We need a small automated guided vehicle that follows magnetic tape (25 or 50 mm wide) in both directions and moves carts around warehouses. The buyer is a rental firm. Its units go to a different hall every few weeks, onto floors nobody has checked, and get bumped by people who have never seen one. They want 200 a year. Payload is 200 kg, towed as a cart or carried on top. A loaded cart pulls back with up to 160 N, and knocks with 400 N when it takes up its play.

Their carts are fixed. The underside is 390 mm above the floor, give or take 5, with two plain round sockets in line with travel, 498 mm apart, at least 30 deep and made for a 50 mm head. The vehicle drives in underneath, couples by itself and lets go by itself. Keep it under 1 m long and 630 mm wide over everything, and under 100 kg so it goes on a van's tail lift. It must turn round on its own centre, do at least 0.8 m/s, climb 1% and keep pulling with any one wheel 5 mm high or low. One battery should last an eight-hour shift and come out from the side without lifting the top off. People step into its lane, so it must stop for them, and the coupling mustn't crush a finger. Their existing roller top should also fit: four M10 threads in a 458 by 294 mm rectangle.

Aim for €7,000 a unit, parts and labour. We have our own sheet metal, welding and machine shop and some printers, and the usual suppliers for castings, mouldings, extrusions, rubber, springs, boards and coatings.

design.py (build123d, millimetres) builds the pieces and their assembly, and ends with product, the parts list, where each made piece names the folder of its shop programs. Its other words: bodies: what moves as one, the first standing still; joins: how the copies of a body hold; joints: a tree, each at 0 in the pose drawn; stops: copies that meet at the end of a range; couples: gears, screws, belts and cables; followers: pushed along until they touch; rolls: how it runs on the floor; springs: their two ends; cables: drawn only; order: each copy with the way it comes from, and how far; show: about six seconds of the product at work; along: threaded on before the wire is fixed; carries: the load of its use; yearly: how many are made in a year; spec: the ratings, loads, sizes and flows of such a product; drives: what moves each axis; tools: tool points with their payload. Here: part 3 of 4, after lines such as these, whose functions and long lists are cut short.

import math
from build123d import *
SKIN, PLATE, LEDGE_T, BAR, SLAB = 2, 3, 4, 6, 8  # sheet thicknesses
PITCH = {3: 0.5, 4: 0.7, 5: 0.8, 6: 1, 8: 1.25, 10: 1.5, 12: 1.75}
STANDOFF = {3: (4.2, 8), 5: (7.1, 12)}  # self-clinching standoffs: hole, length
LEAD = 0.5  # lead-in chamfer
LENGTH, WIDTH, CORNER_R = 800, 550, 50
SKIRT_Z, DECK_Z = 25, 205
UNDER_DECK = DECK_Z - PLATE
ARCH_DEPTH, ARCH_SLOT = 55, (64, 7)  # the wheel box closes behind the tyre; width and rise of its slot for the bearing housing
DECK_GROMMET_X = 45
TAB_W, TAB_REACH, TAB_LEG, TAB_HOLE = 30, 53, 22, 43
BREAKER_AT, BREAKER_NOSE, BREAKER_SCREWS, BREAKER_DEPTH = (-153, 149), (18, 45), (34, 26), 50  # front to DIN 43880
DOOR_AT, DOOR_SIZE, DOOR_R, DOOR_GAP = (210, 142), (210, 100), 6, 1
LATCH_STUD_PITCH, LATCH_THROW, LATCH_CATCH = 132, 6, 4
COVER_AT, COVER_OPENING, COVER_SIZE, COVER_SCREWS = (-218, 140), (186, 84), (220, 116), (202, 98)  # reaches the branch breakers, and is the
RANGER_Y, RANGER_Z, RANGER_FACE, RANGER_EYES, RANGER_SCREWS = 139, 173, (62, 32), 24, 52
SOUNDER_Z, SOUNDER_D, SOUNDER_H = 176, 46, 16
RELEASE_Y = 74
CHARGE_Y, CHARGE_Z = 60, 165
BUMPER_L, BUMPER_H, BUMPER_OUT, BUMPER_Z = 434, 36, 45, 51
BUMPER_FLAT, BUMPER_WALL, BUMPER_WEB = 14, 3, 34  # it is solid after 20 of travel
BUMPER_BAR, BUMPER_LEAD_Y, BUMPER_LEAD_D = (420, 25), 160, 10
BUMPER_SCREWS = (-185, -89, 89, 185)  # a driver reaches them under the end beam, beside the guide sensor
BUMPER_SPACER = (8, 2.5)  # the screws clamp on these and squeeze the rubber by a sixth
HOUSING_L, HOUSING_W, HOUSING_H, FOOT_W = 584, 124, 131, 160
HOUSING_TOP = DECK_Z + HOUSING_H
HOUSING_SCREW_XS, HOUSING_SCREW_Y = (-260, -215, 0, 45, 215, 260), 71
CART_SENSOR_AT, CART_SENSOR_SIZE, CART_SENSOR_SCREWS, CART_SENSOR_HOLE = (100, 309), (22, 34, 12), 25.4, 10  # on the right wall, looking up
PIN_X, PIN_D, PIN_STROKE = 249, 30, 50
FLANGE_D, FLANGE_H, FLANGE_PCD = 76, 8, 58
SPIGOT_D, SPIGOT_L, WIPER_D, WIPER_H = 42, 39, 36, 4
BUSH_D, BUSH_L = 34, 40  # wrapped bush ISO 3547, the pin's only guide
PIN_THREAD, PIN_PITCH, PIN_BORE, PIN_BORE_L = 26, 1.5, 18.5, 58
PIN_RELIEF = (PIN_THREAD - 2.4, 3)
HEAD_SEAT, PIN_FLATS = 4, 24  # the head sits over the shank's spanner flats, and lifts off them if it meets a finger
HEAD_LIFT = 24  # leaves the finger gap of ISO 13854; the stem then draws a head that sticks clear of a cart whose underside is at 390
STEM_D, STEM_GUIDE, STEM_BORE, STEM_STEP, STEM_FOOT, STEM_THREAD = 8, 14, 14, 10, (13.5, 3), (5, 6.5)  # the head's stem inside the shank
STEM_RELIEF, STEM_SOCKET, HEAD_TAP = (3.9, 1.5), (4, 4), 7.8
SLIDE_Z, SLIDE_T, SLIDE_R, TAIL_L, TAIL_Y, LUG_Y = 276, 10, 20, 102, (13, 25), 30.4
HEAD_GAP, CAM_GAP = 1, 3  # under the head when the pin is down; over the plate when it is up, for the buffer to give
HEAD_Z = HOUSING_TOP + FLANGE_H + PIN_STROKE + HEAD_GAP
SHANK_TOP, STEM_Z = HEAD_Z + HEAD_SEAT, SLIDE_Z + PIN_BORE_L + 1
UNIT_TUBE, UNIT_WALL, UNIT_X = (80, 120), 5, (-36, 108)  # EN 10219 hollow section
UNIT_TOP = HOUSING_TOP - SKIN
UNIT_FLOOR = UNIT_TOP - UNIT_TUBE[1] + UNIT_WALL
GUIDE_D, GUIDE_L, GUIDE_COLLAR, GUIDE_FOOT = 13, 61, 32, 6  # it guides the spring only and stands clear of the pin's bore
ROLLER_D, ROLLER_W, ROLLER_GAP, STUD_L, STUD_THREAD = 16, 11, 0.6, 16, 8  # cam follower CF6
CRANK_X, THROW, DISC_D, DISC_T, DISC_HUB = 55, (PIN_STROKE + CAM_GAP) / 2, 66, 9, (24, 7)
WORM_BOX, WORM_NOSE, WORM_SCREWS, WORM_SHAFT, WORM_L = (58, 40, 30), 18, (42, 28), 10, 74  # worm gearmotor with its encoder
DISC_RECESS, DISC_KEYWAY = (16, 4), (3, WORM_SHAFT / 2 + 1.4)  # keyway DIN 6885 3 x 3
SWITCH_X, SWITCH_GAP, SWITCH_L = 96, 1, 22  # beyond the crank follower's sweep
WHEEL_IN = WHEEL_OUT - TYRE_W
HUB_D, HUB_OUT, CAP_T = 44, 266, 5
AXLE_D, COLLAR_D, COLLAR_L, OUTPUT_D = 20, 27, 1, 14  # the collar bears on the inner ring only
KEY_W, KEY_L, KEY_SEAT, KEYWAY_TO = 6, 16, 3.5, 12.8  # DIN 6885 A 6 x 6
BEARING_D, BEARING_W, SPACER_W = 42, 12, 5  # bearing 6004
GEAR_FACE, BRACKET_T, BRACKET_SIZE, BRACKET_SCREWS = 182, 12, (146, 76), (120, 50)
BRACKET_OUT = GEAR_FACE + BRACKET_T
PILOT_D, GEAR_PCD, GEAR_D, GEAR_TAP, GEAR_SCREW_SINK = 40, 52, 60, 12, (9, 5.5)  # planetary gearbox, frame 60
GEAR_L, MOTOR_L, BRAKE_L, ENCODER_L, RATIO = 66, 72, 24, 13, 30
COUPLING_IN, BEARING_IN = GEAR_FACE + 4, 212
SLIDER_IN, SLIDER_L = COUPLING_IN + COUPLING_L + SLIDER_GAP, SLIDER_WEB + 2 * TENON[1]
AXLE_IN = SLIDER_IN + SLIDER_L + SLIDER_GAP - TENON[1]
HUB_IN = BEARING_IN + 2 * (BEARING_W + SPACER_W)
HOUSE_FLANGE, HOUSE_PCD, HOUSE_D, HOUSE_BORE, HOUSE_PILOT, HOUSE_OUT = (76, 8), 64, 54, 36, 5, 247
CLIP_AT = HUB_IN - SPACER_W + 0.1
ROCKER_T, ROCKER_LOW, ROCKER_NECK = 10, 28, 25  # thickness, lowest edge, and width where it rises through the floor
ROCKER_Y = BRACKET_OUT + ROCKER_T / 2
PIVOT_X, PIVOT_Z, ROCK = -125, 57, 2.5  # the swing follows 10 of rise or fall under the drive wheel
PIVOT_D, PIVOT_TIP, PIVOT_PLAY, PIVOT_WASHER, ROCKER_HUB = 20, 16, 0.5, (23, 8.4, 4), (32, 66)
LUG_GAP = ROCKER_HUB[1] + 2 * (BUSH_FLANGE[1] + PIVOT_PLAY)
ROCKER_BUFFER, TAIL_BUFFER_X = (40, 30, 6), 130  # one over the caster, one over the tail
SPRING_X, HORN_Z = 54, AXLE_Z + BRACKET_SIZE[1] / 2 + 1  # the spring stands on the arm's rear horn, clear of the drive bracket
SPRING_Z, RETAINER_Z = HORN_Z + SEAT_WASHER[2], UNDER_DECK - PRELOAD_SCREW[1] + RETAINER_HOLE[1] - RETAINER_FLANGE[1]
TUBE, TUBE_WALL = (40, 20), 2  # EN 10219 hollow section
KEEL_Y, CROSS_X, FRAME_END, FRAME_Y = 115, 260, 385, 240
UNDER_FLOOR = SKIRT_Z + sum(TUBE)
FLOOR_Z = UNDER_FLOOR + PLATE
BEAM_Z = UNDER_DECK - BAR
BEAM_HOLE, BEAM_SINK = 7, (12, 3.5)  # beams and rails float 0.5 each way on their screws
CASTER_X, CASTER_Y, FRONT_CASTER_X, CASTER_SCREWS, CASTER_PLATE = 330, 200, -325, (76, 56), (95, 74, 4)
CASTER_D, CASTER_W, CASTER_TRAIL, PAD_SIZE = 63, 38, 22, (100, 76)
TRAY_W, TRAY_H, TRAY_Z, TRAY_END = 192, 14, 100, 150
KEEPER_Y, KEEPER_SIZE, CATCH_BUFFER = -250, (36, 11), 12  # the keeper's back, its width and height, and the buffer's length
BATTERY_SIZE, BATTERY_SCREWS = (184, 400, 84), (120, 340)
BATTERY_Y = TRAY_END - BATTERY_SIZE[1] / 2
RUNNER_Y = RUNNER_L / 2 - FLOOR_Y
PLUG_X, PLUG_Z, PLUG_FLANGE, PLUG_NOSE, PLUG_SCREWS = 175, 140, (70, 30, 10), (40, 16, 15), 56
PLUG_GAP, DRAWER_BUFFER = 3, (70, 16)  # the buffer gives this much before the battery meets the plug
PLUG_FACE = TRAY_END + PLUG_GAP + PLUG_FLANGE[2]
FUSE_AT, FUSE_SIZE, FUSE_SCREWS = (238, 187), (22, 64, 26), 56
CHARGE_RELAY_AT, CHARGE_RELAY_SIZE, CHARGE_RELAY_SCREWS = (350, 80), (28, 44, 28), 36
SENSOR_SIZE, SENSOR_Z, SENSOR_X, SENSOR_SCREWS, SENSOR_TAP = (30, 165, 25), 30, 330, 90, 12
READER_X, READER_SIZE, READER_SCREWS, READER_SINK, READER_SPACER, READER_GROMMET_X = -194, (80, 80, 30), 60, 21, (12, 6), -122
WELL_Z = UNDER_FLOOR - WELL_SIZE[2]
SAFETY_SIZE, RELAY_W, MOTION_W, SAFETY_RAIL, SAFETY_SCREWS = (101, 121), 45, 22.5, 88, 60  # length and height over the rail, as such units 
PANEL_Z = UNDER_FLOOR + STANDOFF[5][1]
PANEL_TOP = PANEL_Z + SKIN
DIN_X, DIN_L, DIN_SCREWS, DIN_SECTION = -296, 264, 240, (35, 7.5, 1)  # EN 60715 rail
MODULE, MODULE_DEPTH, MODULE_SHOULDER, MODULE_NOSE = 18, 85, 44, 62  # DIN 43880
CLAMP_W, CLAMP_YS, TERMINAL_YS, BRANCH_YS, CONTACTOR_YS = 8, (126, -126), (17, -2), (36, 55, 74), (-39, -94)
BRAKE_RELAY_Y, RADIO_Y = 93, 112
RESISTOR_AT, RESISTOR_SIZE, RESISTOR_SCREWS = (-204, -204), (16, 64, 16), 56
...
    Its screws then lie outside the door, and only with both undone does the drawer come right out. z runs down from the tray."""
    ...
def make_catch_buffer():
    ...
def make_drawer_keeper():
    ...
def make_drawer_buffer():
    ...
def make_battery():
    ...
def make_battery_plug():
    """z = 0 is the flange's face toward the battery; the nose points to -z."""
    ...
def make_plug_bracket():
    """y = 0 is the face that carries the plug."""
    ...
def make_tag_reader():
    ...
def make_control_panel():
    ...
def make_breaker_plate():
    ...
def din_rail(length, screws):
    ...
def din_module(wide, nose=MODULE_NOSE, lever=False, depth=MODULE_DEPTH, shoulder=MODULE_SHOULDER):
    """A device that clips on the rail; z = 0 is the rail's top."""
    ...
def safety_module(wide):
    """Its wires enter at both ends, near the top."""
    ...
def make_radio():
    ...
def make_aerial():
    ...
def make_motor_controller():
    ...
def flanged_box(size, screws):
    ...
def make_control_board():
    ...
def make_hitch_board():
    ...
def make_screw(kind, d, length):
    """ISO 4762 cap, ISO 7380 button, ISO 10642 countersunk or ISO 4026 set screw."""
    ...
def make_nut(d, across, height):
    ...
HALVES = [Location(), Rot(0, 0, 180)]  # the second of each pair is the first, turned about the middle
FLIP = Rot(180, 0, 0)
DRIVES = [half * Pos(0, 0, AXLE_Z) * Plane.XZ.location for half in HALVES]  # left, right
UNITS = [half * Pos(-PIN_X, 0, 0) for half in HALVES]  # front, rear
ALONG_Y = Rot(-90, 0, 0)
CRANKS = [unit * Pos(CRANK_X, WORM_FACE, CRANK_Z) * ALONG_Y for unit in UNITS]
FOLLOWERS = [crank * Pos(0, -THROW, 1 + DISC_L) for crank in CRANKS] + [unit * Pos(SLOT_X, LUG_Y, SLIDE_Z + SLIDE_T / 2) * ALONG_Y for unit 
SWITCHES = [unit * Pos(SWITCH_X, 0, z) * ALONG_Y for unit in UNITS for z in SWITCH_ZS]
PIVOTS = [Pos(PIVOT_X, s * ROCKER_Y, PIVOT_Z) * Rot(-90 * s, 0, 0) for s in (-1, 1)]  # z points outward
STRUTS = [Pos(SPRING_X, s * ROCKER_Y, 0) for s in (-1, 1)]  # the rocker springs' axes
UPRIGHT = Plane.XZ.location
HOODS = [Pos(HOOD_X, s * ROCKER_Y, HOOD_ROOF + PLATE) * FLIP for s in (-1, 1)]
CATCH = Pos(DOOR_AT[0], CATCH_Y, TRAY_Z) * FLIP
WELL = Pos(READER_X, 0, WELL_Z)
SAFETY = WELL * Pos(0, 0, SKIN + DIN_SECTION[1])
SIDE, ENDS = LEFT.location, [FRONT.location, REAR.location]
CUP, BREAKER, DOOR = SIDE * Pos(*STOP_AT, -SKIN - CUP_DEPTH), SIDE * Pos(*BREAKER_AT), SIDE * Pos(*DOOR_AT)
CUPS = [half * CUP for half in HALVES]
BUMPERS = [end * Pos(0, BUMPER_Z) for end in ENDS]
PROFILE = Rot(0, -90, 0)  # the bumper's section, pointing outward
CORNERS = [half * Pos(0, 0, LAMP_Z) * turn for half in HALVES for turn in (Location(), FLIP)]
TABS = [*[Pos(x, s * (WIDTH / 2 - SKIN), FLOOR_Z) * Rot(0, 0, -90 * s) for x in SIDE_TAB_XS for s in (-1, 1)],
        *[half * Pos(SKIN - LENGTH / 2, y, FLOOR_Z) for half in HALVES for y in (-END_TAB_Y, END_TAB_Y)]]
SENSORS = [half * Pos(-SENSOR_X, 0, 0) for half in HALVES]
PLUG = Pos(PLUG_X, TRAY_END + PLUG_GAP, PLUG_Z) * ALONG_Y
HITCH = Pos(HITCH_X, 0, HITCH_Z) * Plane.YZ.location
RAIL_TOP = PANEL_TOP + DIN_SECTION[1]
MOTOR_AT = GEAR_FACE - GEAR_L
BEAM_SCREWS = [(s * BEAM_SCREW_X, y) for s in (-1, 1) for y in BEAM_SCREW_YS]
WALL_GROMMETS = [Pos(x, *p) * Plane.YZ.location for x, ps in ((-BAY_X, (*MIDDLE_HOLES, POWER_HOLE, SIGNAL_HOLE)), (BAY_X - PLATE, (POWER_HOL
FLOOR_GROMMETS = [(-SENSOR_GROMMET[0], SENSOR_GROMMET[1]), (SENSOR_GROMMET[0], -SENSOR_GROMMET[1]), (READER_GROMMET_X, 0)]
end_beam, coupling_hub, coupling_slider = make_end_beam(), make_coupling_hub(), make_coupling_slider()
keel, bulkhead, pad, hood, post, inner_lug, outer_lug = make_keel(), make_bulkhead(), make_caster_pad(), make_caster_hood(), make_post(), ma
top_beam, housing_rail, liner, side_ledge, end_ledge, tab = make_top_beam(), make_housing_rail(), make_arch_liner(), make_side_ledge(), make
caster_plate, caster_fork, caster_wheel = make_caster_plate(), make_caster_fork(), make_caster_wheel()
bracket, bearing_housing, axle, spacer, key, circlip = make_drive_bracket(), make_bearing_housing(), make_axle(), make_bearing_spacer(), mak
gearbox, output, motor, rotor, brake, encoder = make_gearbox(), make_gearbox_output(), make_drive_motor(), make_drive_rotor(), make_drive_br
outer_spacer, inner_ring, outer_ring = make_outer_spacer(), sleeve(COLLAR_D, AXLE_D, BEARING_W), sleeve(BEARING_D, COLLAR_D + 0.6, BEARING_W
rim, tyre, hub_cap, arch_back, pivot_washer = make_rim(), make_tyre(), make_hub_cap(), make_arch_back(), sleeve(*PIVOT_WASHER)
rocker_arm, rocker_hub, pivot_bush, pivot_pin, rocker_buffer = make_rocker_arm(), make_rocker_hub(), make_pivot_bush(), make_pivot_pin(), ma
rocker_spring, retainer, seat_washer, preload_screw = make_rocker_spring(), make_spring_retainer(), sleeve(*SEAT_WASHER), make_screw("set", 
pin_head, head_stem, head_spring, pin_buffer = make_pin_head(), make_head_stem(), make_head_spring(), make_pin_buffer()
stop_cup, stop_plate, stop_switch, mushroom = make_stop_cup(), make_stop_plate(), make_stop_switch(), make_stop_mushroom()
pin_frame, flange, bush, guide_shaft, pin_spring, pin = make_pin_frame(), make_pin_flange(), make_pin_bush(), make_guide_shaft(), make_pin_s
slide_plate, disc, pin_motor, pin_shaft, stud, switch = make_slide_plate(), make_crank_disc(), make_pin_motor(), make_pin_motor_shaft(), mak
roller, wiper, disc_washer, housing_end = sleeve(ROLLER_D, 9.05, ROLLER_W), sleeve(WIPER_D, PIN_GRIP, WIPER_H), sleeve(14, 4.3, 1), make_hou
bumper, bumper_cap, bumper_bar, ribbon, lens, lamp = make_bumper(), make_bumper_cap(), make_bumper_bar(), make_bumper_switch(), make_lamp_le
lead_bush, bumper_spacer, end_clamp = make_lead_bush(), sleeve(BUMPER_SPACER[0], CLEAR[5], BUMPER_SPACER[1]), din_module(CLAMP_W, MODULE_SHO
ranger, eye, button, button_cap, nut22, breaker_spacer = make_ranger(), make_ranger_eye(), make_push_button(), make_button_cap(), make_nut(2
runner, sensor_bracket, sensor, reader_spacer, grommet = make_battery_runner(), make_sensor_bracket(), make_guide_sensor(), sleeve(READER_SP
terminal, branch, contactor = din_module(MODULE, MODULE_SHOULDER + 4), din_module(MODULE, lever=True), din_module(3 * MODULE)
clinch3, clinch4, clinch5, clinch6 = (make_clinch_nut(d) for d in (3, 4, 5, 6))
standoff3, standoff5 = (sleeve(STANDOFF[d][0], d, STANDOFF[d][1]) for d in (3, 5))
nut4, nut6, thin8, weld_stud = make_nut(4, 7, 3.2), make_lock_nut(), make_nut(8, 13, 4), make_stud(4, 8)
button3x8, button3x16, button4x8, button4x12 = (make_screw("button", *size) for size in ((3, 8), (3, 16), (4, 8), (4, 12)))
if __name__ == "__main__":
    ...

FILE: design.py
    button5x10, button6x10, button6x16 = (make_screw("button", *size) for size in ((5, 10), (6, 10), (6, 16)))
    cap5x8, cap5x16, cap5x20, cap8x16, cap8x25, set10x10 = *(make_screw("cap", *size) for size in ((5, 8), (5, 16), (5, 20), (8, 16), (8, 25))), make_screw("set", 10, 10)
    sunk4x8, sunk5x16, sunk6x14 = (make_screw("sunk", *size) for size in ((4, 8), (5, 16), (6, 14)))

    assembly = Compound(children=[
        *[Pos(0, y, SKIRT_Z + TUBE[1] / 2) * keel for y in (-KEEL_Y, KEEL_Y)],  # Keel
        Pos(CROSS_X, 0, UNDER_FLOOR - TUBE[0] / 2) * make_cross_beam(),  # Cross beam-1
        *[half * Pos(-FRAME_END, 0, UNDER_FLOOR) * Plane.YZ.location * end_beam for half in HALVES],  # End beam
        *[half * bulkhead for half in HALVES[::-1]],  # Bulkhead
        Pos(0, 0, UNDER_FLOOR) * make_front_floor(),  # Front floor-1
        Pos(0, 0, UNDER_FLOOR) * make_rear_floor(),  # Rear floor-1
        *[Pos(*p, z) * pad for p, z in zip(CASTERS, (UNDER_FLOOR, UNDER_FLOOR, FLOOR_Z, FLOOR_Z))],  # Caster pad
        *[place * hood for place in HOODS],  # Caster hood
        WELL * make_relay_well(),  # Relay well-1

        *[Pos(PIVOT_X, s * (ROCKER_Y - (LUG_GAP + SLAB) / 2) + SLAB / 2, PIVOT_Z) * UPRIGHT * inner_lug for s in (-1, 1)],  # Inner lug
        *[Pos(PIVOT_X, s * (ROCKER_Y + (LUG_GAP + SLAB) / 2) + SLAB / 2, PIVOT_Z) * UPRIGHT * outer_lug for s in (-1, 1)],  # Outer lug
        Pos(DOOR_AT[0], KEEPER_Y, FLOOR_Z) * UPRIGHT * make_drawer_keeper(),  # Drawer keeper-1
        *[Pos(*p, BEAM_Z - PLATE) * FLIP * clinch6 for p in BEAM_SCREWS],  # Beam nut
        *[Pos(*p, UNDER_FLOOR) * FLIP * clinch5 for p in TAB_SCREWS],  # Skirt nut
        *[Pos(*p, WELL_Z + SKIN) * clinch5 for p in READER_HOLES],  # Reader nut
        *[Pos(*p, UNDER_FLOOR) * FLIP * clinch5 for p in PLUG_FOOT_HOLES],  # Plug bracket nut
        *[Pos(*p, UNDER_FLOOR) * standoff5 for p in PANEL_HOLES],  # Panel standoff
        *[place * grommet for place in WALL_GROMMETS],  # Wall grommet
        *[Pos(*p, UNDER_FLOOR) * grommet for p in FLOOR_GROMMETS],  # Floor grommet
        *[Pos(*p, FLOOR_Z) * post for p in POSTS],  # Post
        *[Pos(*p, UNDER_FLOOR) * FLIP * cap8x16 for p in POSTS],  # Post screw with thread lock
        *[Pos(*p, DECK_Z) * set10x10 for p in POSTS],  # Post plug
        *[half * Pos(0, 0, BEAM_Z) * top_beam for half in HALVES[::-1]],  # Top beam
        *[Pos(0, y, BEAM_Z) * housing_rail for y in (-HOUSING_SCREW_Y, HOUSING_SCREW_Y)],  # Housing rail
        *[Pos(*p, UNDER_DECK - BEAM_SINK[1]) * button6x10 for p in BEAM_SCREWS],  # Beam screw

        *[Pos(*p, UNDER_FLOOR) * caster_plate for p in CASTERS],  # Caster plate
        *[Pos(*p, UNDER_FLOOR) * caster_fork for p in CASTERS],  # Caster fork
        *[Pos(x + CASTER_TRAIL, y, CASTER_D / 2) * ALONG_Y * caster_wheel for x, y in CASTERS],  # Caster wheel
        *[Pos(*p, UNDER_FLOOR - CASTER_PLATE[2]) * FLIP * cap8x16 for c in CASTERS for p in grid(*CASTER_SCREWS, *c)],  # Caster screw

        *[Pos(0, s * ROCKER_Y + ROCKER_T / 2, 0) * UPRIGHT * rocker_arm for s in (-1, 1)],  # Rocker arm
        *[p * Pos(0, 0, -ROCKER_HUB[1] / 2) * rocker_hub for p in PIVOTS],  # Rocker hub
        *[p * turn * Pos(0, 0, ROCKER_HUB[1] / 2) * pivot_bush for p in PIVOTS for turn in (Location(), FLIP)],  # Pivot bush
        *[p * Pos(0, 0, LUG_GAP / 2) * pivot_pin for p in PIVOTS],  # Pivot pin
        *[p * Pos(0, 0, LUG_GAP / 2 + SLAB) * pivot_washer for p in PIVOTS],  # Pivot washer
        *[p * Pos(0, 0, LUG_GAP / 2 + SLAB + PIVOT_WASHER[2]) * cap8x16 for p in PIVOTS],  # Pivot screw with thread lock
        *[Pos(x, s * ROCKER_Y, z) * FLIP * rocker_buffer for s in (-1, 1) for x, z in ((FRONT_CASTER_X, HOOD_ROOF), (TAIL_BUFFER_X, UNDER_FLOOR))],  # Rocker buffer
        *[p * Pos(0, 0, HORN_Z) * seat_washer for p in STRUTS],  # Seat washer
        *[p * Pos(0, 0, SPRING_Z) * rocker_spring for p in STRUTS],  # Rocker spring
        *[p * Pos(0, 0, RETAINER_Z) * retainer for p in STRUTS],  # Spring retainer
        *[p * Pos(0, 0, UNDER_DECK) * preload_screw for p in STRUTS],  # Preload screw with thread lock

        *[d * Pos(0, 0, GEAR_FACE) * bracket for d in DRIVES],  # Drive bracket
        *[d * Pos(0, 0, GEAR_FACE) * gearbox for d in DRIVES],  # Gearbox
        *[d * Pos(0, 0, GEAR_FACE) * output for d in DRIVES],  # Gearbox output
        *[d * Pos(0, 0, MOTOR_AT) * motor for d in DRIVES],  # Drive motor
        *[d * Pos(0, 0, MOTOR_AT) * rotor for d in DRIVES],  # Drive rotor
        *[d * Pos(0, 0, MOTOR_AT - MOTOR_L - BRAKE_L) * brake for d in DRIVES],  # Drive brake
        *[d * Pos(0, 0, MOTOR_AT - MOTOR_L - BRAKE_L - ENCODER_L) * encoder for d in DRIVES],  # Drive encoder
        *[d * Pos(*p, BRACKET_OUT - GEAR_SCREW_SINK[1]) * cap5x16 for d in DRIVES for p in GEAR_SCREWS],  # Gearbox screw
        *[d * Pos(*p, GEAR_FACE) * FLIP * cap8x25 for d in DRIVES for p in BRACKET_HOLES],  # Bracket screw with thread lock
        *[d * Pos(0, 0, BRACKET_OUT) * bearing_housing for d in DRIVES],  # Bearing housing
        *[d * Pos(*p, BRACKET_OUT + HOUSE_FLANGE[1]) * cap5x16 for d in DRIVES for p in HOUSE_SCREWS],  # Bearing housing screw
        *[d * Pos(0, 0, COUPLING_IN) * coupling_hub for d in DRIVES],  # Coupling hub
        *[d * Pos(0, 0, SLIDER_IN) * coupling_slider for d in DRIVES],  # Coupling slider
        *[d * Pos(0, 0, AXLE_IN) * axle for d in DRIVES],  # Axle
        *[d * Pos(0, 0, BEARING_IN + k * (BEARING_W + SPACER_W)) * inner_ring for d in DRIVES for k in (0, 1)],  # Bearing inner ring
        *[d * Pos(0, 0, BEARING_IN + k * (BEARING_W + SPACER_W)) * outer_ring for d in DRIVES for k in (0, 1)],  # Bearing outer ring
        *[d * Pos(0, 0, z) * spacer for d in DRIVES for z in (BEARING_IN + BEARING_W, HUB_IN - SPACER_W)],  # Bearing spacer
        *[d * Pos(0, 0, BEARING_IN + BEARING_W) * outer_spacer for d in DRIVES],  # Outer spacer
        *[d * Pos(0, 0, CLIP_AT) * circlip for d in DRIVES],  # Circlip
        *[d * Pos(0, AXLE_D / 2 - KEY_SEAT, KEY_AT) * key for d in DRIVES],  # Wheel key
        *[d * Pos(0, 0, WHEEL_IN) * rim for d in DRIVES],  # Rim
        *[d * Pos(0, 0, WHEEL_IN) * tyre for d in DRIVES],  # Tyre
        *[d * Pos(0, 0, HUB_OUT) * hub_cap for d in DRIVES],  # Hub cap
        *[d * Pos(0, 0, HUB_OUT + CAP_T) * sunk6x14 for d in DRIVES],  # Hub screw with thread lock

        Location() * make_front_skirt(),  # Front skirt-1
        Location() * make_rear_skirt(),  # Rear skirt-1
        *[d * Pos(0, 0, WIDTH / 2 - ARCH_DEPTH) * liner for d in DRIVES],  # Arch liner
        *[d * Pos(0, 0, WIDTH / 2 - ARCH_DEPTH) * arch_back for d in DRIVES],  # Arch back
        *[half * Pos(0, 0, UNDER_DECK - LEDGE_T) * side_ledge for half in HALVES[::-1]],  # Side ledge
        *[half * Pos(0, 0, UNDER_DECK - LEDGE_T) * end_ledge for half in HALVES[::-1]],  # End ledge
        *[place * tab for place in TABS],  # Skirt tab
        *[place * Pos(TAB_HOLE, 0, PLATE) * button5x10 for place in TABS],  # Skirt screw
        COVER.location * make_service_cover(),  # Service cover-1
        COVER.location * FLIP * make_aerial(),  # Aerial-1
        *[COVER.location * Pos(*p, -SKIN) * FLIP * clinch4 for p in grid(*COVER_SCREWS)],  # Cover nut
        *[COVER.location * Pos(*p, PLATE) * button4x8 for p in grid(*COVER_SCREWS)],  # Cover screw
        *[cup * stop_cup for cup in CUPS],  # Stop cup
        *[cup * Pos(0, 0, -SKIN) * stop_plate for cup in CUPS],  # Stop plate
        *[cup * stop_switch for cup in CUPS],  # Emergency stop
        *[cup * mushroom for cup in CUPS],  # Emergency stop button
        *[cup * Pos(0, 0, -SKIN) * FLIP * nut22 for cup in CUPS],  # Stop nut
        SIDE * Pos(*BUTTONS[0]) * button,  # Start button-1
        SIDE * Pos(*BUTTONS[1]) * button,  # Halt button-1
        SIDE * Pos(*BUTTONS[2]) * button,  # Reset button-1
        *[SIDE * Pos(*p) * button_cap for p in BUTTONS],  # Button cap
        *[SIDE * Pos(*p, -SKIN) * FLIP * nut22 for p in BUTTONS],  # Button nut
        BREAKER * make_main_breaker(),  # Main breaker-1
        BREAKER * make_breaker_toggle(),  # Main breaker toggle-1
        *[BREAKER * Pos(*p, -SKIN) * FLIP * breaker_spacer for p in grid(*BREAKER_SCREWS)],  # Breaker spacer
        BREAKER * Pos(0, 0, -2 * SKIN - BREAKER_DEPTH) * make_breaker_plate(),  # Breaker plate-1
        *[BREAKER * Pos(*p) * button3x8 for p in grid(*BREAKER_SCREWS)],  # Breaker screw
        *[BREAKER * Pos(*p, -2 * SKIN - BREAKER_DEPTH) * FLIP * button3x8 for p in grid(*BREAKER_SCREWS)],  # Breaker plate screw
        ENDS[0] * Pos(0, SOUNDER_Z) * make_sounder(),  # Sounder-1
        ENDS[1] * Pos(CHARGE_Y, CHARGE_Z) * make_charge_socket(),  # Charge socket-1
        *[place * Pos(0, 0, -SKIN) * FLIP * nut22 for place in (ENDS[0] * Pos(0, SOUNDER_Z), ENDS[1] * Pos(CHARGE_Y, CHARGE_Z))],  # Panel nut
        ENDS[0] * Pos(-RELEASE_Y, RANGER_Z) * make_release_button(),  # Release button-1
        ENDS[0] * Pos(-RELEASE_Y, RANGER_Z, -SKIN) * FLIP * make_nut(16, 19, 3),  # Release button nut-1
        *[end * Pos(u, RANGER_Z) * ranger for end in ENDS for u in (-RANGER_Y, RANGER_Y)],  # Ultrasonic ranger
        *[end * Pos(u + v, RANGER_Z, 2) * eye for end in ENDS for u in (-RANGER_Y, RANGER_Y) for v in both(RANGER_EYES)],  # Ranger transducer
        *[end * Pos(*p, -SKIN) * FLIP * clinch3 for end in ENDS for p in RANGER_HOLES],  # Ranger nut
        *[end * Pos(*p, 2) * button3x8 for end in ENDS for p in RANGER_HOLES],  # Ranger screw
        *[corner * lamp for corner in CORNERS],  # Corner lamp
        *[corner * lens for corner in CORNERS],  # Lamp lens
        *[b * PROFILE * bumper for b in BUMPERS],  # Bumper
        *[b * Pos(0, 0, BUMPER_SPACER[1]) * bumper_bar for b in BUMPERS],  # Bumper bar
        *[b * Pos(u, 0) * bumper_spacer for b in BUMPERS for u in BUMPER_SCREWS],  # Bumper spacer
        *[b * Pos(0, 0, BUMPER_WEB) * ribbon for b in BUMPERS],  # Bumper switch
        *[b * turn * PROFILE * Pos(0, 0, BUMPER_L / 2 - BUMPER_WALL) * bumper_cap for b in BUMPERS for turn in HALVES],  # Bumper cap
        *[b * Pos(u, 0, -SKIN) * FLIP * button5x10 for b in BUMPERS for u in BUMPER_SCREWS],  # Bumper screw
        *[b * Pos(-BUMPER_LEAD_Y, 0, -SKIN) * lead_bush for b in BUMPERS],  # Lead bush

        Pos(0, 0, UNDER_DECK) * make_deck(),  # Deck-1
        Pos(DECK_GROMMET_X, 0, UNDER_DECK) * grommet,  # Deck grommet-1
        *[Pos(*p, DECK_Z) * sunk4x8 for p in DECK_SCREWS],  # Deck screw
        *[Pos(*p, DECK_Z) * button6x10 for p in DECK_BOLTS],  # Deck bolt with thread lock
        Pos(0, 0, DECK_Z) * make_housing(),  # Housing-1
        *[half * Pos(-HOUSING_L / 2, 0, UNIT_TOP) * Plane.YZ.location * housing_end for half in HALVES],  # Housing end
        *[Pos(*p, DECK_Z + SKIN) * button5x10 for p in HOUSING_SCREWS],  # Housing screw
        CART_SENSOR.location * make_cart_sensor(),  # Cart sensor-1
        *[CART_SENSOR.location * Pos(*p, -SKIN) * FLIP * clinch3 for p in CART_SENSOR_HOLES],  # Cart sensor nut
        *[CART_SENSOR.location * Pos(*p, CART_SENSOR_SIZE[2]) * button3x16 for p in CART_SENSOR_HOLES],  # Cart sensor screw

        *[u * Pos(0, 0, UNIT_TOP) * pin_frame for u in UNITS],  # Pin frame
        *[u * Pos(0, 0, HOUSING_TOP) * flange for u in UNITS],  # Pin flange
        *[u * Pos(*p, HOUSING_TOP + FLANGE_H) * sunk5x16 for u in UNITS for p in FLANGE_SCREWS],  # Flange screw
        *[u * Pos(0, 0, HOUSING_TOP - SPIGOT_L) * bush for u in UNITS],  # Pin bush
        *[u * Pos(0, 0, HOUSING_TOP - SPIGOT_L + BUSH_L) * wiper for u in UNITS],  # Pin wiper
        *[u * Pos(0, 0, UNIT_FLOOR) * guide_shaft for u in UNITS],  # Guide shaft
        *[u * Pos(0, 0, UNIT_FLOOR - UNIT_WALL) * FLIP * button6x16 for u in UNITS],  # Guide shaft screw with thread lock
        *[u * Pos(0, 0, UNIT_FLOOR + GUIDE_FOOT) * pin_spring for u in UNITS],  # Pin spring
        *[u * Pos(0, 0, SLIDE_Z) * pin for u in UNITS],  # Tow pin
        *[u * Pos(0, 0, HEAD_Z) * pin_head for u in UNITS],  # Pin head
        *[u * Pos(0, 0, STEM_Z) * head_stem for u in UNITS],  # Head stem
        *[u * Pos(0, 0, STEM_Z + STEM_FOOT[1]) * head_spring for u in UNITS],  # Head spring
        *[u * Pos(0, 0, SLIDE_Z) * slide_plate for u in UNITS],  # Slide plate
        *[u * Pos(0, 0, SLIDE_Z + SLIDE_T) * pin_buffer for u in UNITS],  # Pin buffer
        *[c * pin_motor for c in CRANKS],  # Pin motor
        *[c * pin_shaft for c in CRANKS],  # Pin motor shaft
        *[c * Pos(*p, -WORM_BOX[2] - UNIT_WALL) * FLIP * button4x12 for c in CRANKS for p in WORM_HOLES],  # Pin motor screw
        *[c * Pos(0, 0, 1) * disc for c in CRANKS],  # Crank disc
        *[c * Pos(0, 0, 1 + DISC_L - DISC_RECESS[1]) * disc_washer for c in CRANKS],  # Disc washer
        *[c * Pos(0, 0, 2 + DISC_L - DISC_RECESS[1]) * button4x8 for c in CRANKS],  # Disc screw with thread lock
        *[place * stud for place in FOLLOWERS],  # Follower stud
        *[place * Pos(0, 0, ROLLER_GAP) * roller for place in FOLLOWERS],  # Follower roller
        *[place * Pos(0, 0, -DISC_T) * FLIP * nut6 for place in FOLLOWERS[:2]],  # Follower nut
        *[place * Pos(0, 0, TAIL_Y[1] + SWITCH_GAP) * switch for place in SWITCHES],  # Pin switch
        *[place * Pos(0, 0, UNIT_TUBE[0] / 2) * thin8 for place in SWITCHES],  # Pin switch nut
        Pos(0, 0, UNIT_TOP) * make_hitch_bracket(),  # Hitch bracket-1
        *[Pos(*p, UNIT_TOP - SKIN) * FLIP * clinch5 for p in TOP_SCREWS],  # Hitch bracket nut
        *[Pos(*p, HOUSING_TOP) * cap5x8 for p in TOP_SCREWS],  # Hitch bracket screw with thread lock
        *[HITCH * Pos(*p, -STANDOFF[3][1]) * standoff3 for p in grid(*HITCH_SCREWS)],  # Hitch standoff
        HITCH * make_hitch_board(),  # Hitch board-1
        *[HITCH * Pos(*p, BOARD_T) * button3x8 for p in grid(*HITCH_SCREWS)],  # Hitch board screw

        *[Pos(DOOR_AT[0], RUNNER_Y, FLOOR_Z) * half * Pos(-TRAY_W / 2, 0, 0) * runner for half in HALVES],  # Battery runner
        *[Pos(*p, UNDER_FLOOR) * FLIP * button4x12 for p in RUNNER_HOLES],  # Runner screw
        Pos(DOOR_AT[0], 0, TRAY_Z) * make_battery_tray(),  # Battery tray-1
        CATCH * make_drawer_catch(),  # Drawer catch-1
        CATCH * Pos(0, 0, LEAD) * make_catch_buffer(),  # Catch buffer-1
        *[Pos(DOOR_AT[0] + x, y, TRAY_Z - BAR) * FLIP * sunk5x16 for x, y in CATCH_HOLES],  # Catch screw
        DOOR * Pos(0, 0, -SKIN) * make_battery_door(),  # Battery door-1
        DOOR * make_door_handle(),  # Door handle-1
        DOOR * make_handle_flap(),  # Handle flap-1
        DOOR * make_latch_bolt(),  # Latch bolt-1
        *[DOOR * Pos(u, 0, -SKIN) * FLIP * weld_stud for u in both(LATCH_STUD_PITCH)],  # Handle stud
        *[DOOR * Pos(u, 0, -2 * SKIN) * FLIP * nut4 for u in both(LATCH_STUD_PITCH)],  # Handle nut
        Pos(DOOR_AT[0], BATTERY_Y, TRAY_Z + SKIN) * make_battery(),  # Battery-1
        *[Pos(*p, TRAY_Z) * FLIP * button5x10 for p in grid(*BATTERY_SCREWS, DOOR_AT[0], BATTERY_Y)],  # Battery screw
        Pos(PLUG_X, PLUG_FACE, FLOOR_Z) * make_plug_bracket(),  # Plug bracket-1
        Pos(PLUG_X, (TRAY_END + PLUG_FACE) / 2, FLOOR_Z + 2 * PLATE + DRAWER_BUFFER[1] / 2) * make_drawer_buffer(),  # Drawer buffer-1
        *[Pos(*p, FLOOR_Z + PLATE) * button5x10 for p in PLUG_FOOT_HOLES],  # Plug bracket screw
        PLUG * make_battery_plug(),  # Battery plug-1
        *[PLUG * Pos(u, 0, PLUG_FLANGE[2] + PLATE) * button4x12 for u in both(PLUG_SCREWS)],  # Plug screw

        *[s * Pos(0, 0, UNDER_FLOOR) * sensor_bracket for s in SENSORS],  # Sensor bracket
        *[Pos(*p, UNDER_FLOOR - SKIN) * FLIP * clinch5 for p in SENSOR_HANGERS],  # Sensor bracket nut
        *[Pos(*p, FLOOR_Z) * button5x10 for p in SENSOR_HANGERS],  # Sensor bracket screw
        *[s * Pos(0, 0, SENSOR_Z) * sensor for s in SENSORS],  # Guide sensor
        *[s * Pos(SKIN, y, SENSOR_Z + SENSOR_SIZE[2] / 2) * Rot(0, 90, 0) * button4x12 for s in SENSORS for y in both(SENSOR_SCREWS)],  # Guide sensor screw
        Pos(READER_X, 0, SENSOR_Z) * make_tag_reader(),  # Tag reader-1
        *[Pos(*p, SENSOR_Z + READER_SIZE[2]) * reader_spacer for p in READER_HOLES],  # Reader spacer
        *[Pos(*p, SENSOR_Z + READER_SINK) * FLIP * cap5x20 for p in READER_HOLES],  # Reader screw
        Pos(JUNCTION_X, 0, FLOOR_Z) * flanged_box(JUNCTION_SIZE, JUNCTION_SCREWS),  # Junction box-1
        *[Pos(*p, FLOOR_Z + BOX_FOOT) * button3x8 for p in JUNCTION_HOLES],  # Junction box screw
        Pos(*FUSE_AT, FLOOR_Z) * flanged_box(FUSE_SIZE, FUSE_SCREWS),  # Main fuse-1
        *[Pos(*p, FLOOR_Z + BOX_FOOT) * button3x8 for p in FUSE_HOLES],  # Fuse holder screw
        Pos(*CHARGE_RELAY_AT, FLOOR_Z) * flanged_box(CHARGE_RELAY_SIZE, CHARGE_RELAY_SCREWS),  # Charge relay-1
        *[Pos(*p, FLOOR_Z + BOX_FOOT) * button3x8 for p in CHARGE_RELAY_HOLES],  # Charge relay screw

        Pos(0, 0, PANEL_Z) * make_control_panel(),  # Control panel-1
        *[Pos(*p, PANEL_TOP) * button5x10 for p in PANEL_HOLES],  # Panel screw
        *[Pos(*p, PANEL_Z) * FLIP * clinch4 for p in DIN_HOLES + grid(*DRIVER_SCREWS, *DRIVER_AT)],  # Control panel nut
        Pos(DIN_X, 0, PANEL_TOP) * din_rail(DIN_L, DIN_SCREWS),  # DIN rail-1
        *[Pos(*p, PANEL_TOP + DIN_SECTION[2]) * button4x8 for p in DIN_HOLES],  # DIN rail screw
        *[Pos(DIN_X, y, RAIL_TOP) * end_clamp for y in CLAMP_YS],  # End clamp
        *[Pos(DIN_X, y, RAIL_TOP) * terminal for y in TERMINAL_YS],  # Terminal block
        *[Pos(DIN_X, y, RAIL_TOP) * branch for y in BRANCH_YS],  # Branch breaker
        *[Pos(DIN_X, y, RAIL_TOP) * contactor for y in CONTACTOR_YS],  # Contactor
        Pos(DIN_X, BRAKE_RELAY_Y, RAIL_TOP) * din_module(MODULE),  # Brake release relay-1
        Pos(DIN_X, RADIO_Y, RAIL_TOP) * make_radio(),  # Radio module-1
        Pos(*DRIVER_AT, PANEL_TOP) * make_motor_controller(),  # Motor controller-1
        *[Pos(*p, PANEL_TOP + 4) * button4x12 for p in grid(*DRIVER_SCREWS, *DRIVER_AT)],  # Motor controller screw
        *[Pos(*p, PANEL_Z) * standoff3 for p in grid(*CONTROL_SCREWS, *CONTROL_AT)],  # Control standoff
        Pos(*CONTROL_AT, CONTROL_Z) * make_control_board(),  # Control board-1
        *[Pos(*p, CONTROL_Z + BOARD_T) * button3x8 for p in grid(*CONTROL_SCREWS, *CONTROL_AT)],  # Control board screw
        *[WELL * Pos(0, y) * FLIP * clinch4 for y in both(SAFETY_SCREWS)],  # Safety rail nut
        WELL * Pos(0, 0, SKIN) * din_rail(SAFETY_RAIL, SAFETY_SCREWS),  # Safety rail-1
        *[WELL * Pos(0, y, SKIN + DIN_SECTION[2]) * button4x8 for y in both(SAFETY_SCREWS)],  # Safety rail screw
        SAFETY * Pos(0, -MOTION_W / 2) * safety_module(RELAY_W),  # Safety relay-1
        SAFETY * Pos(0, RELAY_W / 2) * safety_module(MOTION_W),  # Speed monitor-1

        *[SAFETY * Pos(0, y) * end_clamp for y in both(RELAY_W + MOTION_W + CLAMP_W + 1)],  # Safety rail clamp
        Pos(*RESISTOR_AT, FLOOR_Z) * Rot(0, 0, 90) * flanged_box(RESISTOR_SIZE, RESISTOR_SCREWS),  # Precharge resistor-1
        *[Pos(*p, FLOOR_Z + BOX_FOOT) * button3x8 for p in RESISTOR_HOLES],  # Resistor screw
    ])


# The product

def c(name, count=1, batch=0):
    """The names of count copies of a piece: the first batch, or a later one."""
    return [f"{name}-{batch * count + k + 1}" for k in range(count)]


def made(material, finish, *names, **more):
    return {n: {"folder": n.lower().replace(" ", "_"), "material": material, "finish": finish, **more} for n in names}


def bought(what, *names, **more):
    return {n: {"bought": what, **more} for n in names}


def thread(d, start, end, male=False, pitch=None):
    return {"male": male, "d": d, "pitch": pitch or PITCH[d], "from": list(start), "to": list(end)}


def tapped(d, points, z0, z1):
    return [thread(d, (*p, z0), (*p, z1)) for p in points]


def at(place, x=0, y=0, z=0):
    return [round(v, 3) for v in (place * Pos(x, y, z)).position]


def way(place, x=0, y=0, z=1):
    return [round(a - b, 3) for a, b in zip(at(place, x, y, z), at(place))]


def put(copies, origin, travel):
    return {"put": copies, "from": list(origin), "travel": travel}


def group(name, steps, origin, travel):
    return [{"group": name, "steps": steps}, put(["@" + name], origin, travel)]


def joined(copies, other, how):
    return [[copy, other, how] for copy in copies]


STEEL, ALUMINIUM, STAINLESS = "mild steel S235", "aluminium 6061-T6", "stainless steel 303"
ORANGE, BLACK, GREY = "#c9702f paint", "#262626 paint", "#2f3133 paint"
GEARMOTOR = "BLDC motor 24 V 150 W 3000 rpm, frame 60, planetary gearbox 30:1 with short keyed shaft 14, spring brake 1 N m with varistor, Hall sensors, encoder 1000 lines with complementary outputs"
WORM_MOTOR = "DC motor with worm gearbox 58 x 40, tapped at the back, keyed shaft 10, 24 V 20 W, 150:1, 20 rpm, 3 N m, self-locking, with Hall encoder and suppression capacitors"
CASTER = "heavy swivel castor 63 x 38, polyurethane on iron, 200 kg, 85 high"
FOLLOWER = "cam follower CF6 16 x 11"
BUTTON = "illuminated push button 22 mm, 24 V 2 A"
STOP = "emergency stop switch 22 mm, mushroom 40, two NC contacts 24 V 3 A"
LATCH = "flush pull 103 x 21 with sprung flap and slam latch"
RANGER = "ultrasonic ranger 24 V 0.5 W, range 2 m, CAN and self-tested stop output"
MAIN_SWITCH = "DC circuit breaker and main switch 1P 25 A 60 V, rear stud terminals M5"
PANEL_THREAD = [thread(22, (0, 0, 0), (0, 0, -14), True, 1)]

PIECES = {
    **made(STEEL, GREY, "Keel", "Cross beam", "End beam", "Bulkhead", "Front floor", "Rear floor", "Caster pad", "Caster hood", "Relay well", "Inner lug", "Outer lug", "Drawer keeper", "Rocker hub"),
    **made("structural steel S355", GREY, "Rocker arm"),
    **made(STEEL, "zinc steel", "Top beam", "Housing rail", "Pin frame", "Slide plate", "Plug bracket", "Drawer catch"),
    **made(STEEL, ORANGE, "Front skirt", "Rear skirt", "Arch liner", "Arch back", "Side ledge", "End ledge", "Skirt tab", "Stop cup", "Stop plate", "Battery door", "Battery tray"),
    **made(STEEL, BLACK, "Housing", "Housing end"),
    **made(STEEL, "#303030 paint", "Deck"),
    **made("galvanised steel DX51D", "zinc steel", "Control panel", "Hitch bracket", "Breaker plate"),
    **made(ALUMINIUM, "aluminium", "Rim", "Hub cap", "Drive bracket", "Bearing housing", "Post", "Bumper bar"),
    **made("aluminium 5052-H32", "aluminium", "Sensor bracket"),
    **made(STAINLESS, "chrome", "Tow pin", "Pin head", "Pin flange"),  # polished, not plated
    **made(STAINLESS, "stainless steel", "Pivot pin"),
    **made("steel C45", "blackened steel", "Axle", "Coupling hub"),
    **made("free-cutting steel 11SMnPb30", "blackened steel", "Bearing spacer", "Outer spacer", "Crank disc", "Guide shaft"),
    **made("phosphor bronze", "bronze", "Coupling slider", "Head stem"),
    **made("spring steel", "blackened steel", "Pin spring", "Head spring"),
    **made("rubber NR", "black rubber", "Tyre"),
    **made("rubber NBR", "black rubber", "Rocker buffer", "Pin buffer", "Drawer buffer", "Catch buffer"),
    **made("rubber EPDM", "black rubber", "Bumper", "Bumper cap"),
    **made("PC", "#3a2e2e plastic", "Lamp lens"),
    **made("acetal (POM)", "white plastic", "Battery runner"),
    **made("ABS", "#c9702f plastic", "Service cover"),
    **made("FR4", "green", "Control board", "Hitch board"),
    **made("spring steel", "blackened steel", "Rocker spring"),
    **made("free-cutting steel 11SMnPb30", "blackened steel", "Spring retainer"),

    **bought(GEARMOTOR, "Gearbox", finish="aluminium", grams=750, threads=tapped(5, GEAR_SCREWS, 0, -GEAR_TAP)),
    **bought(GEARMOTOR, "Gearbox output", finish="steel", grams=250),
    **bought(GEARMOTOR, "Drive motor", finish="black paint", grams=750),
    **bought(GEARMOTOR, "Drive rotor", finish="steel", grams=300),
    **bought(GEARMOTOR, "Drive brake", finish="zinc steel", grams=300),
    **bought(GEARMOTOR, "Drive encoder", finish="black plastic", grams=40),
    **bought("BEARING 6004", "Bearing inner ring", "Bearing outer ring"),
    **bought("flanged wrapped plain bush ISO 3547 20 x 23 x 21.5, steel lined with PTFE", "Pivot bush", finish="steel", grams=19),
    **bought("hardened washer DIN 6340 8.4 x 23 x 4", "Pivot washer", finish="blackened steel", grams=11),
    **bought("hardened support washer DIN 988 SS 22 x 32 x 2", "Seat washer", finish="blackened steel", grams=7),
    **bought("circlip DIN 472 42 x 1.75", "Circlip", finish="blackened steel", material="spring steel", grams=5, flexible=True),
    **bought("parallel key DIN 6885 A 6 x 6 x 16", "Wheel key", finish="steel", material="steel C45", grams=4),
    **bought(CASTER, "Caster plate", finish="zinc steel", grams=240),
    **bought(CASTER, "Caster fork", finish="zinc steel", grams=320),
    **bought(CASTER, "Caster wheel", finish="#55585c plastic", grams=380),
    **bought(WORM_MOTOR, "Pin motor", finish="zinc steel", grams=365, threads=tapped(4, WORM_HOLES, -WORM_BOX[2], 10 - WORM_BOX[2])),
    **bought(WORM_MOTOR, "Pin motor shaft", finish="steel", grams=40, threads=tapped(4, [(0, 0)], WORM_SHAFT_L, WORM_SHAFT_L - 10)),
    **bought(FOLLOWER, "Follower stud", finish="steel", grams=9, threads=[thread(6, (0, 0, STUD_THREAD - STUD_L), (0, 0, -STUD_L), True)]),
    **bought(FOLLOWER, "Follower roller", finish="steel", grams=10),
    **bought("wrapped plain bush ISO 3547 30 x 34 x 40, steel lined with PTFE", "Pin bush", finish="steel", grams=58),
    **bought("rod wiper 30 x 36 x 4", "Pin wiper", finish="black rubber", material="rubber NBR", grams=2),
    **bought("inductive switch M8 x 1, PNP, 24 V 0.2 W", "Pin switch", finish="stainless steel", grams=10, threads=[thread(8, (0, 0, 0), (0, 0, SWITCH_L), True, 1)]),
    **bought("large washer 4.3 x 14 x 1", "Disc washer", finish="zinc steel", grams=1),
    **bought("photoelectric sensor with background suppression, range 100 mm, PNP, 24 V 0.5 W", "Cart sensor", finish="black plastic", grams=15),

    **bought("LiFePO4 battery 24 V 40 Ah with BMS protection, thermistor and CAN", "Battery", finish="#27508c paint", grams=8800, threads=tapped(5, BATTERY_INSERTS, 0, 10)),
    **bought("blind-mate battery connector 50 A with two signal contacts", "Battery plug", finish="grey plastic", grams=60, threads=tapped(4, [(u, 0) for u in both(PLUG_SCREWS)], PLUG_FLANGE[2], 0)),
    **bought(LATCH, "Door handle", finish="#d9d4d0 plastic", grams=70),
    **bought(LATCH, "Handle flap", finish="#d9d4d0 plastic", grams=5),
    **bought(LATCH, "Latch bolt", finish="zinc steel", grams=35),
    **bought(STOP, "Emergency stop", finish="black plastic", grams=35, threads=PANEL_THREAD),
    **bought(STOP, "Emergency stop button", finish="#c8202c plastic", grams=12),
    **bought(BUTTON, "Start button", finish="#6f9d5a plastic", grams=25, threads=PANEL_THREAD),
    **bought(BUTTON, "Halt button", finish="#b8605c plastic", grams=25, threads=PANEL_THREAD),
    **bought(BUTTON, "Reset button", finish="#e3bf6a plastic", grams=25, threads=PANEL_THREAD),
    **bought(BUTTON, "Button cap", finish="#dcd8cf plastic", grams=4),
    **bought("push button 16 mm, stainless, two contacts 24 V 2 A", "Release button", finish="stainless steel", grams=18, threads=[thread(16, (0, 0, 0), (0, 0, -14), True, 1)]),
    **bought("panel sounder 24 V 1 W, 22 mm mount", "Sounder", finish="#8d8d90 plastic", grams=45, threads=PANEL_THREAD),
    **bought("charge socket 22 mm, two poles 29 V 10 A and a pilot contact", "Charge socket", finish="zinc steel", grams=35, threads=PANEL_THREAD),
    **bought("panel nut M22 x 1", "Stop nut", "Button nut", "Panel nut", finish="zinc steel", grams=5, threads=[thread(22, (0, 0, 0), (0, 0, 4), pitch=1)]),
    **bought("panel nut M16 x 1", "Release button nut", finish="zinc steel", grams=3, threads=[thread(16, (0, 0, 0), (0, 0, 3), pitch=1)]),
    **bought(MAIN_SWITCH, "Main breaker", finish="#e6e0da plastic", grams=110),
    **bought(MAIN_SWITCH, "Main breaker toggle", finish="#55555a plastic", grams=2),
    **bought("hexagon spacer M3 x 50, tapped", "Breaker spacer", finish="brass", grams=8, threads=tapped(3, [(0, 0)], 0, BREAKER_DEPTH)),
    **bought(RANGER, "Ultrasonic ranger", finish="#3f8a2e plastic", grams=20),
    **bought(RANGER, "Ranger transducer", finish="aluminium", grams=2),
    **bought("flexible LED strip lamp 24 V 2 W, amber, self-adhesive", "Corner lamp", finish="white plastic", grams=22),
    **bought("ribbon switch 14 x 4, normally open, with 8k2 end resistor, 24 V", "Bumper switch", finish="yellow plastic", grams=35),
    **bought("magnetic guide sensor 165 mm, 24 V 1 W, CAN", "Guide sensor", finish="black plastic", grams=200,
             threads=[thread(4, (0, y, SENSOR_SIZE[2] / 2), (-SENSOR_TAP, y, SENSOR_SIZE[2] / 2)) for y in both(SENSOR_SCREWS)]),
    **bought("RFID tag reader 80 x 80, 24 V 2 W, CAN", "Tag reader", finish="yellow plastic", grams=200),
    **bought("nylon spacer 12 x 5.5 x 6", "Reader spacer", finish="white plastic", material="PA6", grams=0.6),
    **bought("sensor junction box, ten entries, 24 V 4 A", "Junction box", finish="yellow plastic", grams=70),
    **bought("two-channel BLDC motor controller 24 V 2 x 20 A, two-channel safe torque off, brake output 1 A, encoder inputs, CAN", "Motor controller", finish="#30343a paint", grams=330),
    **bought(f"DIN rail TS35 x 7.5, {DIN_L} long", "DIN rail", finish="zinc steel", grams=94),
    **bought(f"DIN rail TS35 x 7.5, {SAFETY_RAIL} long", "Safety rail", finish="zinc steel", grams=31),
    **bought("covered fuse holder, two ways, with fuses 40 A main and 15 A charge", "Main fuse", finish="black plastic", grams=55),
    **bought("end clamp for DIN rail", "End clamp", "Safety rail clamp", finish="grey plastic", grams=12),
    **bought("distribution terminal block 57 A, for DIN rail", "Terminal block", finish="grey plastic", grams=50),
    **bought("DC circuit breaker 1P 60 V, 20 A drives, 6 A pins, 4 A logic, for DIN rail", "Branch breaker", finish="white plastic", grams=105),
    **bought("contactor 40 A, three make poles and one mirror contact, coil 24 V 4 W with suppressor, for DIN rail", "Contactor", finish="light grey plastic", grams=330),
    **bought("configurable safety relay 24 V 4 W, 45 x 101 x 121, 20 inputs, two for 8k2 edges, contactor feedback, manual reset, four safety outputs 2 A, for DIN rail", "Safety relay", finish="yellow plastic", grams=260),
    **bought("safe speed monitor 24 V 2 W, 22.5 x 101 x 121, two encoder inputs with line monitoring and loop-through, plugs into the safety relay", "Speed monitor", finish="yellow plastic", grams=130),
    **bought("aluminium-housed resistor 22 ohm 50 W", "Precharge resistor", finish="aluminium", grams=30),
    **bought("relay 24 V 0.5 W, two changeover contacts 8 A, with coil diode, for DIN rail", "Brake release relay", finish="light grey plastic", grams=70),
    **bought("Wi-Fi to CAN gateway 24 V 1.5 W with SMA connector for an external antenna, for DIN rail", "Radio module", finish="black plastic", grams=70),
    **bought("self-adhesive flat antenna 2.4 GHz, 80 x 20, with coaxial lead and SMA plug", "Aerial", finish="black plastic", grams=10),
    **bought("flanged relay 24 V 2 W, one make contact 30 A and one break contact, with coil diode", "Charge relay", finish="black plastic", grams=40),
    **bought("nylon snap bush for a hole of 10", "Lead bush", finish="black plastic", material="PA6", grams=1),
    **bought("steel spacer 8 x 5.5 x 2.5", "Bumper spacer", finish="zinc steel", material=STEEL, grams=0.5),
    **bought("grommet for a hole of 20 in 3 mm sheet", "Wall grommet", "Floor grommet", "Deck grommet", finish="black rubber", material="rubber EPDM", grams=2),

    # Screws in metal threads go in with medium thread lock, as do the tow pins, their heads and the guide followers. The names say so where it matters most.
    **bought("weld stud ISO 13918 PT M4 x 8", "Handle stud", finish="steel", material=STEEL, grams=1, threads=[thread(4, (0, 0, 0), (0, 0, 8), True)]),
    **bought("CLINCH M3", "Ranger nut", "Cart sensor nut"),
    **bought("CLINCH M4", "Control panel nut", "Cover nut", "Safety rail nut"),
    **bought("CLINCH M5", "Skirt nut", "Reader nut", "Plug bracket nut", "Hitch bracket nut", "Sensor bracket nut"),
    **bought("CLINCH M6", "Beam nut"),
    **bought("STANDOFF M3x8", "Hitch standoff", "Control standoff"),
    **bought("STANDOFF M5x12", "Panel standoff"),
    **bought("ISO4032 M4", "Handle nut"),
    **bought("ISO7040 M6", "Follower nut"),
    **bought("ISO4035 M8x1", "Pin switch nut"),
    **bought("ISO4026 M8x40", "Preload screw with thread lock"),
    **bought("ISO4026 M10x10", "Post plug"),
    **bought("ISO4762 M5x8", "Hitch bracket screw with thread lock", finish="stainless steel"),
    **bought("ISO4762 M5x16", "Gearbox screw", "Bearing housing screw"),
    **bought("ISO4762 M5x20", "Reader screw"),
    **bought("ISO4762 M8x16", "Post screw with thread lock", "Caster screw", "Pivot screw with thread lock"),
    **bought("ISO4762 M8x25", "Bracket screw with thread lock"),
    **bought("ISO7380 M3x16", "Cart sensor screw"),
    **bought("ISO7380 M3x8", "Hitch board screw", "Control board screw", "Junction box screw", "Fuse holder screw", "Charge relay screw", "Resistor screw"),
    **bought("ISO7380 M3x8", "Breaker screw", "Breaker plate screw", "Ranger screw", finish="blackened steel"),
    **bought("ISO7380 M4x8", "Disc screw with thread lock", "DIN rail screw", "Safety rail screw", "Cover screw"),
    **bought("ISO7380 M4x12", "Pin motor screw", "Runner screw", "Plug screw", "Guide sensor screw", "Motor controller screw"),
    **bought("ISO7380 M5x10", "Battery screw", "Sensor bracket screw", "Panel screw"),
    **bought("ISO7380 M5x10", "Skirt screw", "Bumper screw", "Housing screw", "Plug bracket screw", finish="blackened steel"),
    **bought("ISO7380 M6x10", "Deck bolt with thread lock", "Beam screw", finish="stainless steel"),
    **bought("ISO7380 M6x16", "Guide shaft screw with thread lock"),
    **bought("ISO10642 M4x8", "Deck screw", finish="blackened steel"),
    **bought("ISO10642 M5x16", "Flange screw", "Catch screw", finish="stainless steel"),
    **bought("ISO10642 M6x14", "Hub screw with thread lock", finish="stainless steel"),
}
PIECES["Tow pin"]["threads"] = [thread(PIN_THREAD, (0, 0, 0), (0, 0, SLIDE_T - PIN_RELIEF[1]), True, PIN_PITCH)]
PIECES["Slide plate"]["threads"] = [thread(PIN_THREAD, (0, 0, 0), (0, 0, SLIDE_T), pitch=PIN_PITCH)]
PIECES["Head stem"]["threads"] = [thread(STEM_THREAD[0], (0, 0, STEM_L + STEM_THREAD[1]), (0, 0, STEM_L + STEM_RELIEF[1]), True)]
PIECES["Pin head"]["threads"] = [thread(STEM_THREAD[0], (0, 0, HEAD_SEAT), (0, 0, HEAD_SEAT + HEAD_TAP))]

UP, DOWN, AHEAD, ASTERN, PORT, STARBOARD = (0, 0, 1), (0, 0, -1), (-1, 0, 0), (1, 0, 0), (0, -1, 0), (0, 1, 0)
BODIES, JOINTS, JOINS, STOPS, COUPLES, SPRINGS, CAMS, MOTORS = {"chassis": []}, [], [], [], [], [], [], []


def joint(name, kind, on, place, axis=None, **more):
    JOINTS.append({"name": name, "type": kind, "on": on, "moves": more.pop("moves", name), "at": at(place), "axis": list(axis or way(place)), **more})


def drive_module(k, side):
    """Bodies, joints and order of one rocker with its drive wheel."""
    def one(*names):
        return [f"{name}-{k + 1}" for name in names]

    place, rocker, wheel, spin = DRIVES[k], f"{side} rocker", f"{side} wheel", f"{side} rotor"
    out, inward = way(place), way(place, z=-1)
    bushes, buffers, inner, outer, spacers = (c(name, 2, k) for name in ("Pivot bush", "Rocker buffer", "Bearing inner ring", "Bearing outer ring", "Bearing spacer"))
    gear_screws, bracket_screws, house_screws, caster_screws = (c(name, 4, k) for name in ("Gearbox screw", "Bracket screw with thread lock", "Bearing housing screw", "Caster screw"))
    BODIES[rocker] = (one("Rocker arm", "Rocker hub", "Caster pad", "Caster plate", "Drive bracket", "Gearbox", "Drive motor", "Drive brake", "Drive encoder", "Bearing housing", "Outer spacer", "Circlip", "Seat washer")
                      + bushes + outer + gear_screws + bracket_screws + house_screws + caster_screws)
    BODIES[wheel] = one("Gearbox output", "Coupling hub", "Coupling slider", "Axle", "Wheel key", "Rim", "Tyre", "Hub cap", "Hub screw with thread lock") + inner + spacers
    BODIES[spin] = one("Drive rotor")
    joint(rocker, "hinge", "chassis", PIVOTS[k], STARBOARD, range=[-ROCK, ROCK])  # it stands on its two wheels, and the floor sets its angle
    joint(wheel, "hinge", rocker, place * Pos(0, 0, BEARING_IN), STARBOARD)
    joint(spin, "hinge", rocker, place * Pos(0, 0, MOTOR_AT), STARBOARD)
    COUPLES.append({"follows": spin, "drive": wheel, "ratio": RATIO, "between": one("Drive rotor", "Gearbox output"), "unit": True})
    MOTORS.append({"joint": wheel, "by": one("Drive motor", "Drive rotor"), "rated": 12, "peak": 30, "speed": 600, "brake": True})
    STOPS.extend({"joint": rocker, "at": end, "between": one("Rocker arm") + [buffer]} for end, buffer in zip((ROCK, -ROCK), buffers))
    SPRINGS.append({"copy": f"Rocker spring-{k + 1}", "from": [rocker, at(STRUTS[k], z=SPRING_Z)], "to": ["chassis", at(STRUTS[k], z=RETAINER_Z)]})
    JOINS.extend([*joined(one("Rocker hub", "Caster pad"), *one("Rocker arm"), "weld"), *joined(bushes, *one("Rocker hub"), "press"),
                  [buffers[0], *one("Caster hood"), "glue"], [buffers[1], "Rear floor-1", "glue"]])
    JOINS.extend([one("Tyre", "Rim") + ["overmould"], *joined(inner, *one("Axle"), "press")])  # the outer rings lie in H7, between shoulder and circlip
    cartridge = [  # the bearings are pressed on with the axle standing on an anvil
        {"put": one("Bearing housing")},
        *group(f"{side} axle", [{"put": one("Axle")}, put([inner[0], outer[0]], out, 60), put(spacers[:1] + one("Outer spacer"), out, 50), put([inner[1], outer[1]], out, 45)], out, 45),
        put(one("Circlip"), out, 35)]
    module = [
        {"put": one("Drive bracket")},
        put(one("Gearbox", "Gearbox output", "Drive motor", "Drive rotor", "Drive brake", "Drive encoder"), inward, 40), put(gear_screws, out, 30),
        put(one("Coupling hub"), out, 20), put(one("Coupling slider"), out, 20), *group(f"{side} cartridge", cartridge, out, 30), put(house_screws, out, 90),
        put(spacers[1:], out, 35), put(one("Wheel key"), UP, 50),
        *group(f"{side} tyre", [{"put": one("Rim")}, put(one("Tyre"), out, 50)], out, 50),
        put(one("Hub cap"), out, 15), put(one("Hub screw with thread lock"), out, 30)]
    arm = [{"put": one("Rocker arm")}, put(one("Rocker hub"), out, 45), put(one("Caster pad"), DOWN, 20), put(bushes[:1], out, 25), put(bushes[1:], inward, 25)]
    return [put(buffers, DOWN, 100), *group(f"{side} arm", arm, DOWN, 110), {"put": one("Pivot pin"), "path": [[160 * v for v in inward], [0, 0, -60]]},
            put(one("Pivot washer"), out, 20), put(one("Pivot screw with thread lock"), out, 25),
            *group(f"{side} drive", module, UP, 200), put(bracket_screws, inward, 35)]


def pin_unit(k, end):
    """Bodies, joints and order of one retracting pin."""
    def one(*names):
        return [f"{name}-{k + 1}" for name in names]

    place, pin, crank, lift = UNITS[k], f"{end} pin", f"{end} crank", f"{end} pin"
    middle, outward, across, behind = way(place, 1, 0, 0), way(place, -1, 0, 0), way(place, 0, 1, 0), way(place, 0, -1, 0)
    on_crank, on_plate = one("Follower stud", "Follower roller"), [f"Follower {part}-{k + 3}" for part in ("stud", "roller")]
    BODIES[pin] = one("Tow pin", "Slide plate", "Pin buffer") + on_plate[:1]
    BODIES[crank] = one("Pin motor shaft", "Crank disc", "Disc washer", "Disc screw with thread lock", "Follower nut") + on_crank[:1]
    BODIES[f"{end} crank roller"], BODIES[f"{end} guide roller"] = on_crank[1:], on_plate[1:]
    BODIES[f"{end} head"] = one("Pin head", "Head stem")
    joint(lift, "slide", "chassis", place * Pos(0, 0, HOUSING_TOP), range=[-PIN_STROKE - HEAD_GAP, 0])
    joint(crank, "hinge", "chassis", CRANKS[k], behind)  # the roller goes down on the side of the pin, 28.5 from its axis, and comes up on the far side
    joint(f"{end} crank roller", "hinge", crank, FOLLOWERS[k])
    joint(f"{end} guide roller", "hinge", pin, FOLLOWERS[k + 2])
    joint(f"{end} head", "slide", pin, place * Pos(0, 0, HEAD_Z), range=[0, HEAD_LIFT])
    CAMS.append({"joint": lift, "between": one("Slide plate", "Follower roller"), "toward": 1})
    MOTORS.append({"joint": crank, "by": one("Pin motor", "Pin motor shaft"), "rated": 3, "peak": 3.5, "speed": 120})  # the bridge's current limit sets the peak
    STOPS.extend({"joint": name, "at": z, "between": one(*pair)} for name, z, *pair in (
        (lift, -PIN_STROKE - HEAD_GAP, "Slide plate", "Guide shaft"), (lift, 0, "Pin buffer", "Pin flange"), (f"{end} head", 0, "Pin head", "Tow pin"), (f"{end} head", HEAD_LIFT, "Head stem", "Tow pin")))
    SPRINGS.append({"copy": f"Head spring-{k + 1}", "from": [f"{end} head", at(place, z=STEM_Z + STEM_FOOT[1])], "to": [pin, at(place, z=SHANK_TOP - STEM_GUIDE)]})
    SPRINGS.append({"copy": f"Pin spring-{k + 1}", "from": ["chassis", at(place, z=UNIT_FLOOR + GUIDE_FOOT)], "to": [pin, at(place, z=SLIDE_Z + PIN_BORE_L)]})
    JOINS.extend([one("Pin bush", "Pin flange") + ["press"], one("Pin buffer", "Slide plate") + ["glue"]])
    return [
        *group(f"{end} pin unit", [
            {"put": one("Pin frame")}, put(one("Guide shaft"), UP, 130), put(one("Guide shaft screw with thread lock"), DOWN, 25),
            {"put": one("Slide plate"), "path": [[0, 0, 20], [140 * v for v in outward]]}, put(on_plate, across, 40), put(one("Pin buffer"), UP, 60),
            *group(f"{end} pin drive", [
                {"put": one("Pin motor", "Pin motor shaft")},
                *group(f"{end} disc", [{"put": one("Crank disc")}, put(on_crank, across, 25), put(one("Follower nut"), behind, 20)], across, 25),
                put(one("Disc washer"), across, 25), put(one("Disc screw with thread lock"), across, 25)], middle, 100),
            put(c("Pin motor screw", 4, k), behind, 20), put(c("Pin switch", 2, k), across, 30), put(c("Pin switch nut", 2, k), across, 20)], DOWN, 140),
        *group(f"{end} pin guide", [{"put": one("Pin flange")}, put(one("Pin wiper"), DOWN, 45), put(one("Pin bush"), DOWN, 45)], UP, 45),
        put(c("Flange screw", 4, k), UP, 25), put(one("Pin spring"), UP, 130),
        *group(f"{end} tow pin", [{"put": one("Tow pin")}, put(one("Head spring"), DOWN, 115), put(one("Head stem"), DOWN, 135), put(one("Pin head"), UP, 20)], UP, 100)]
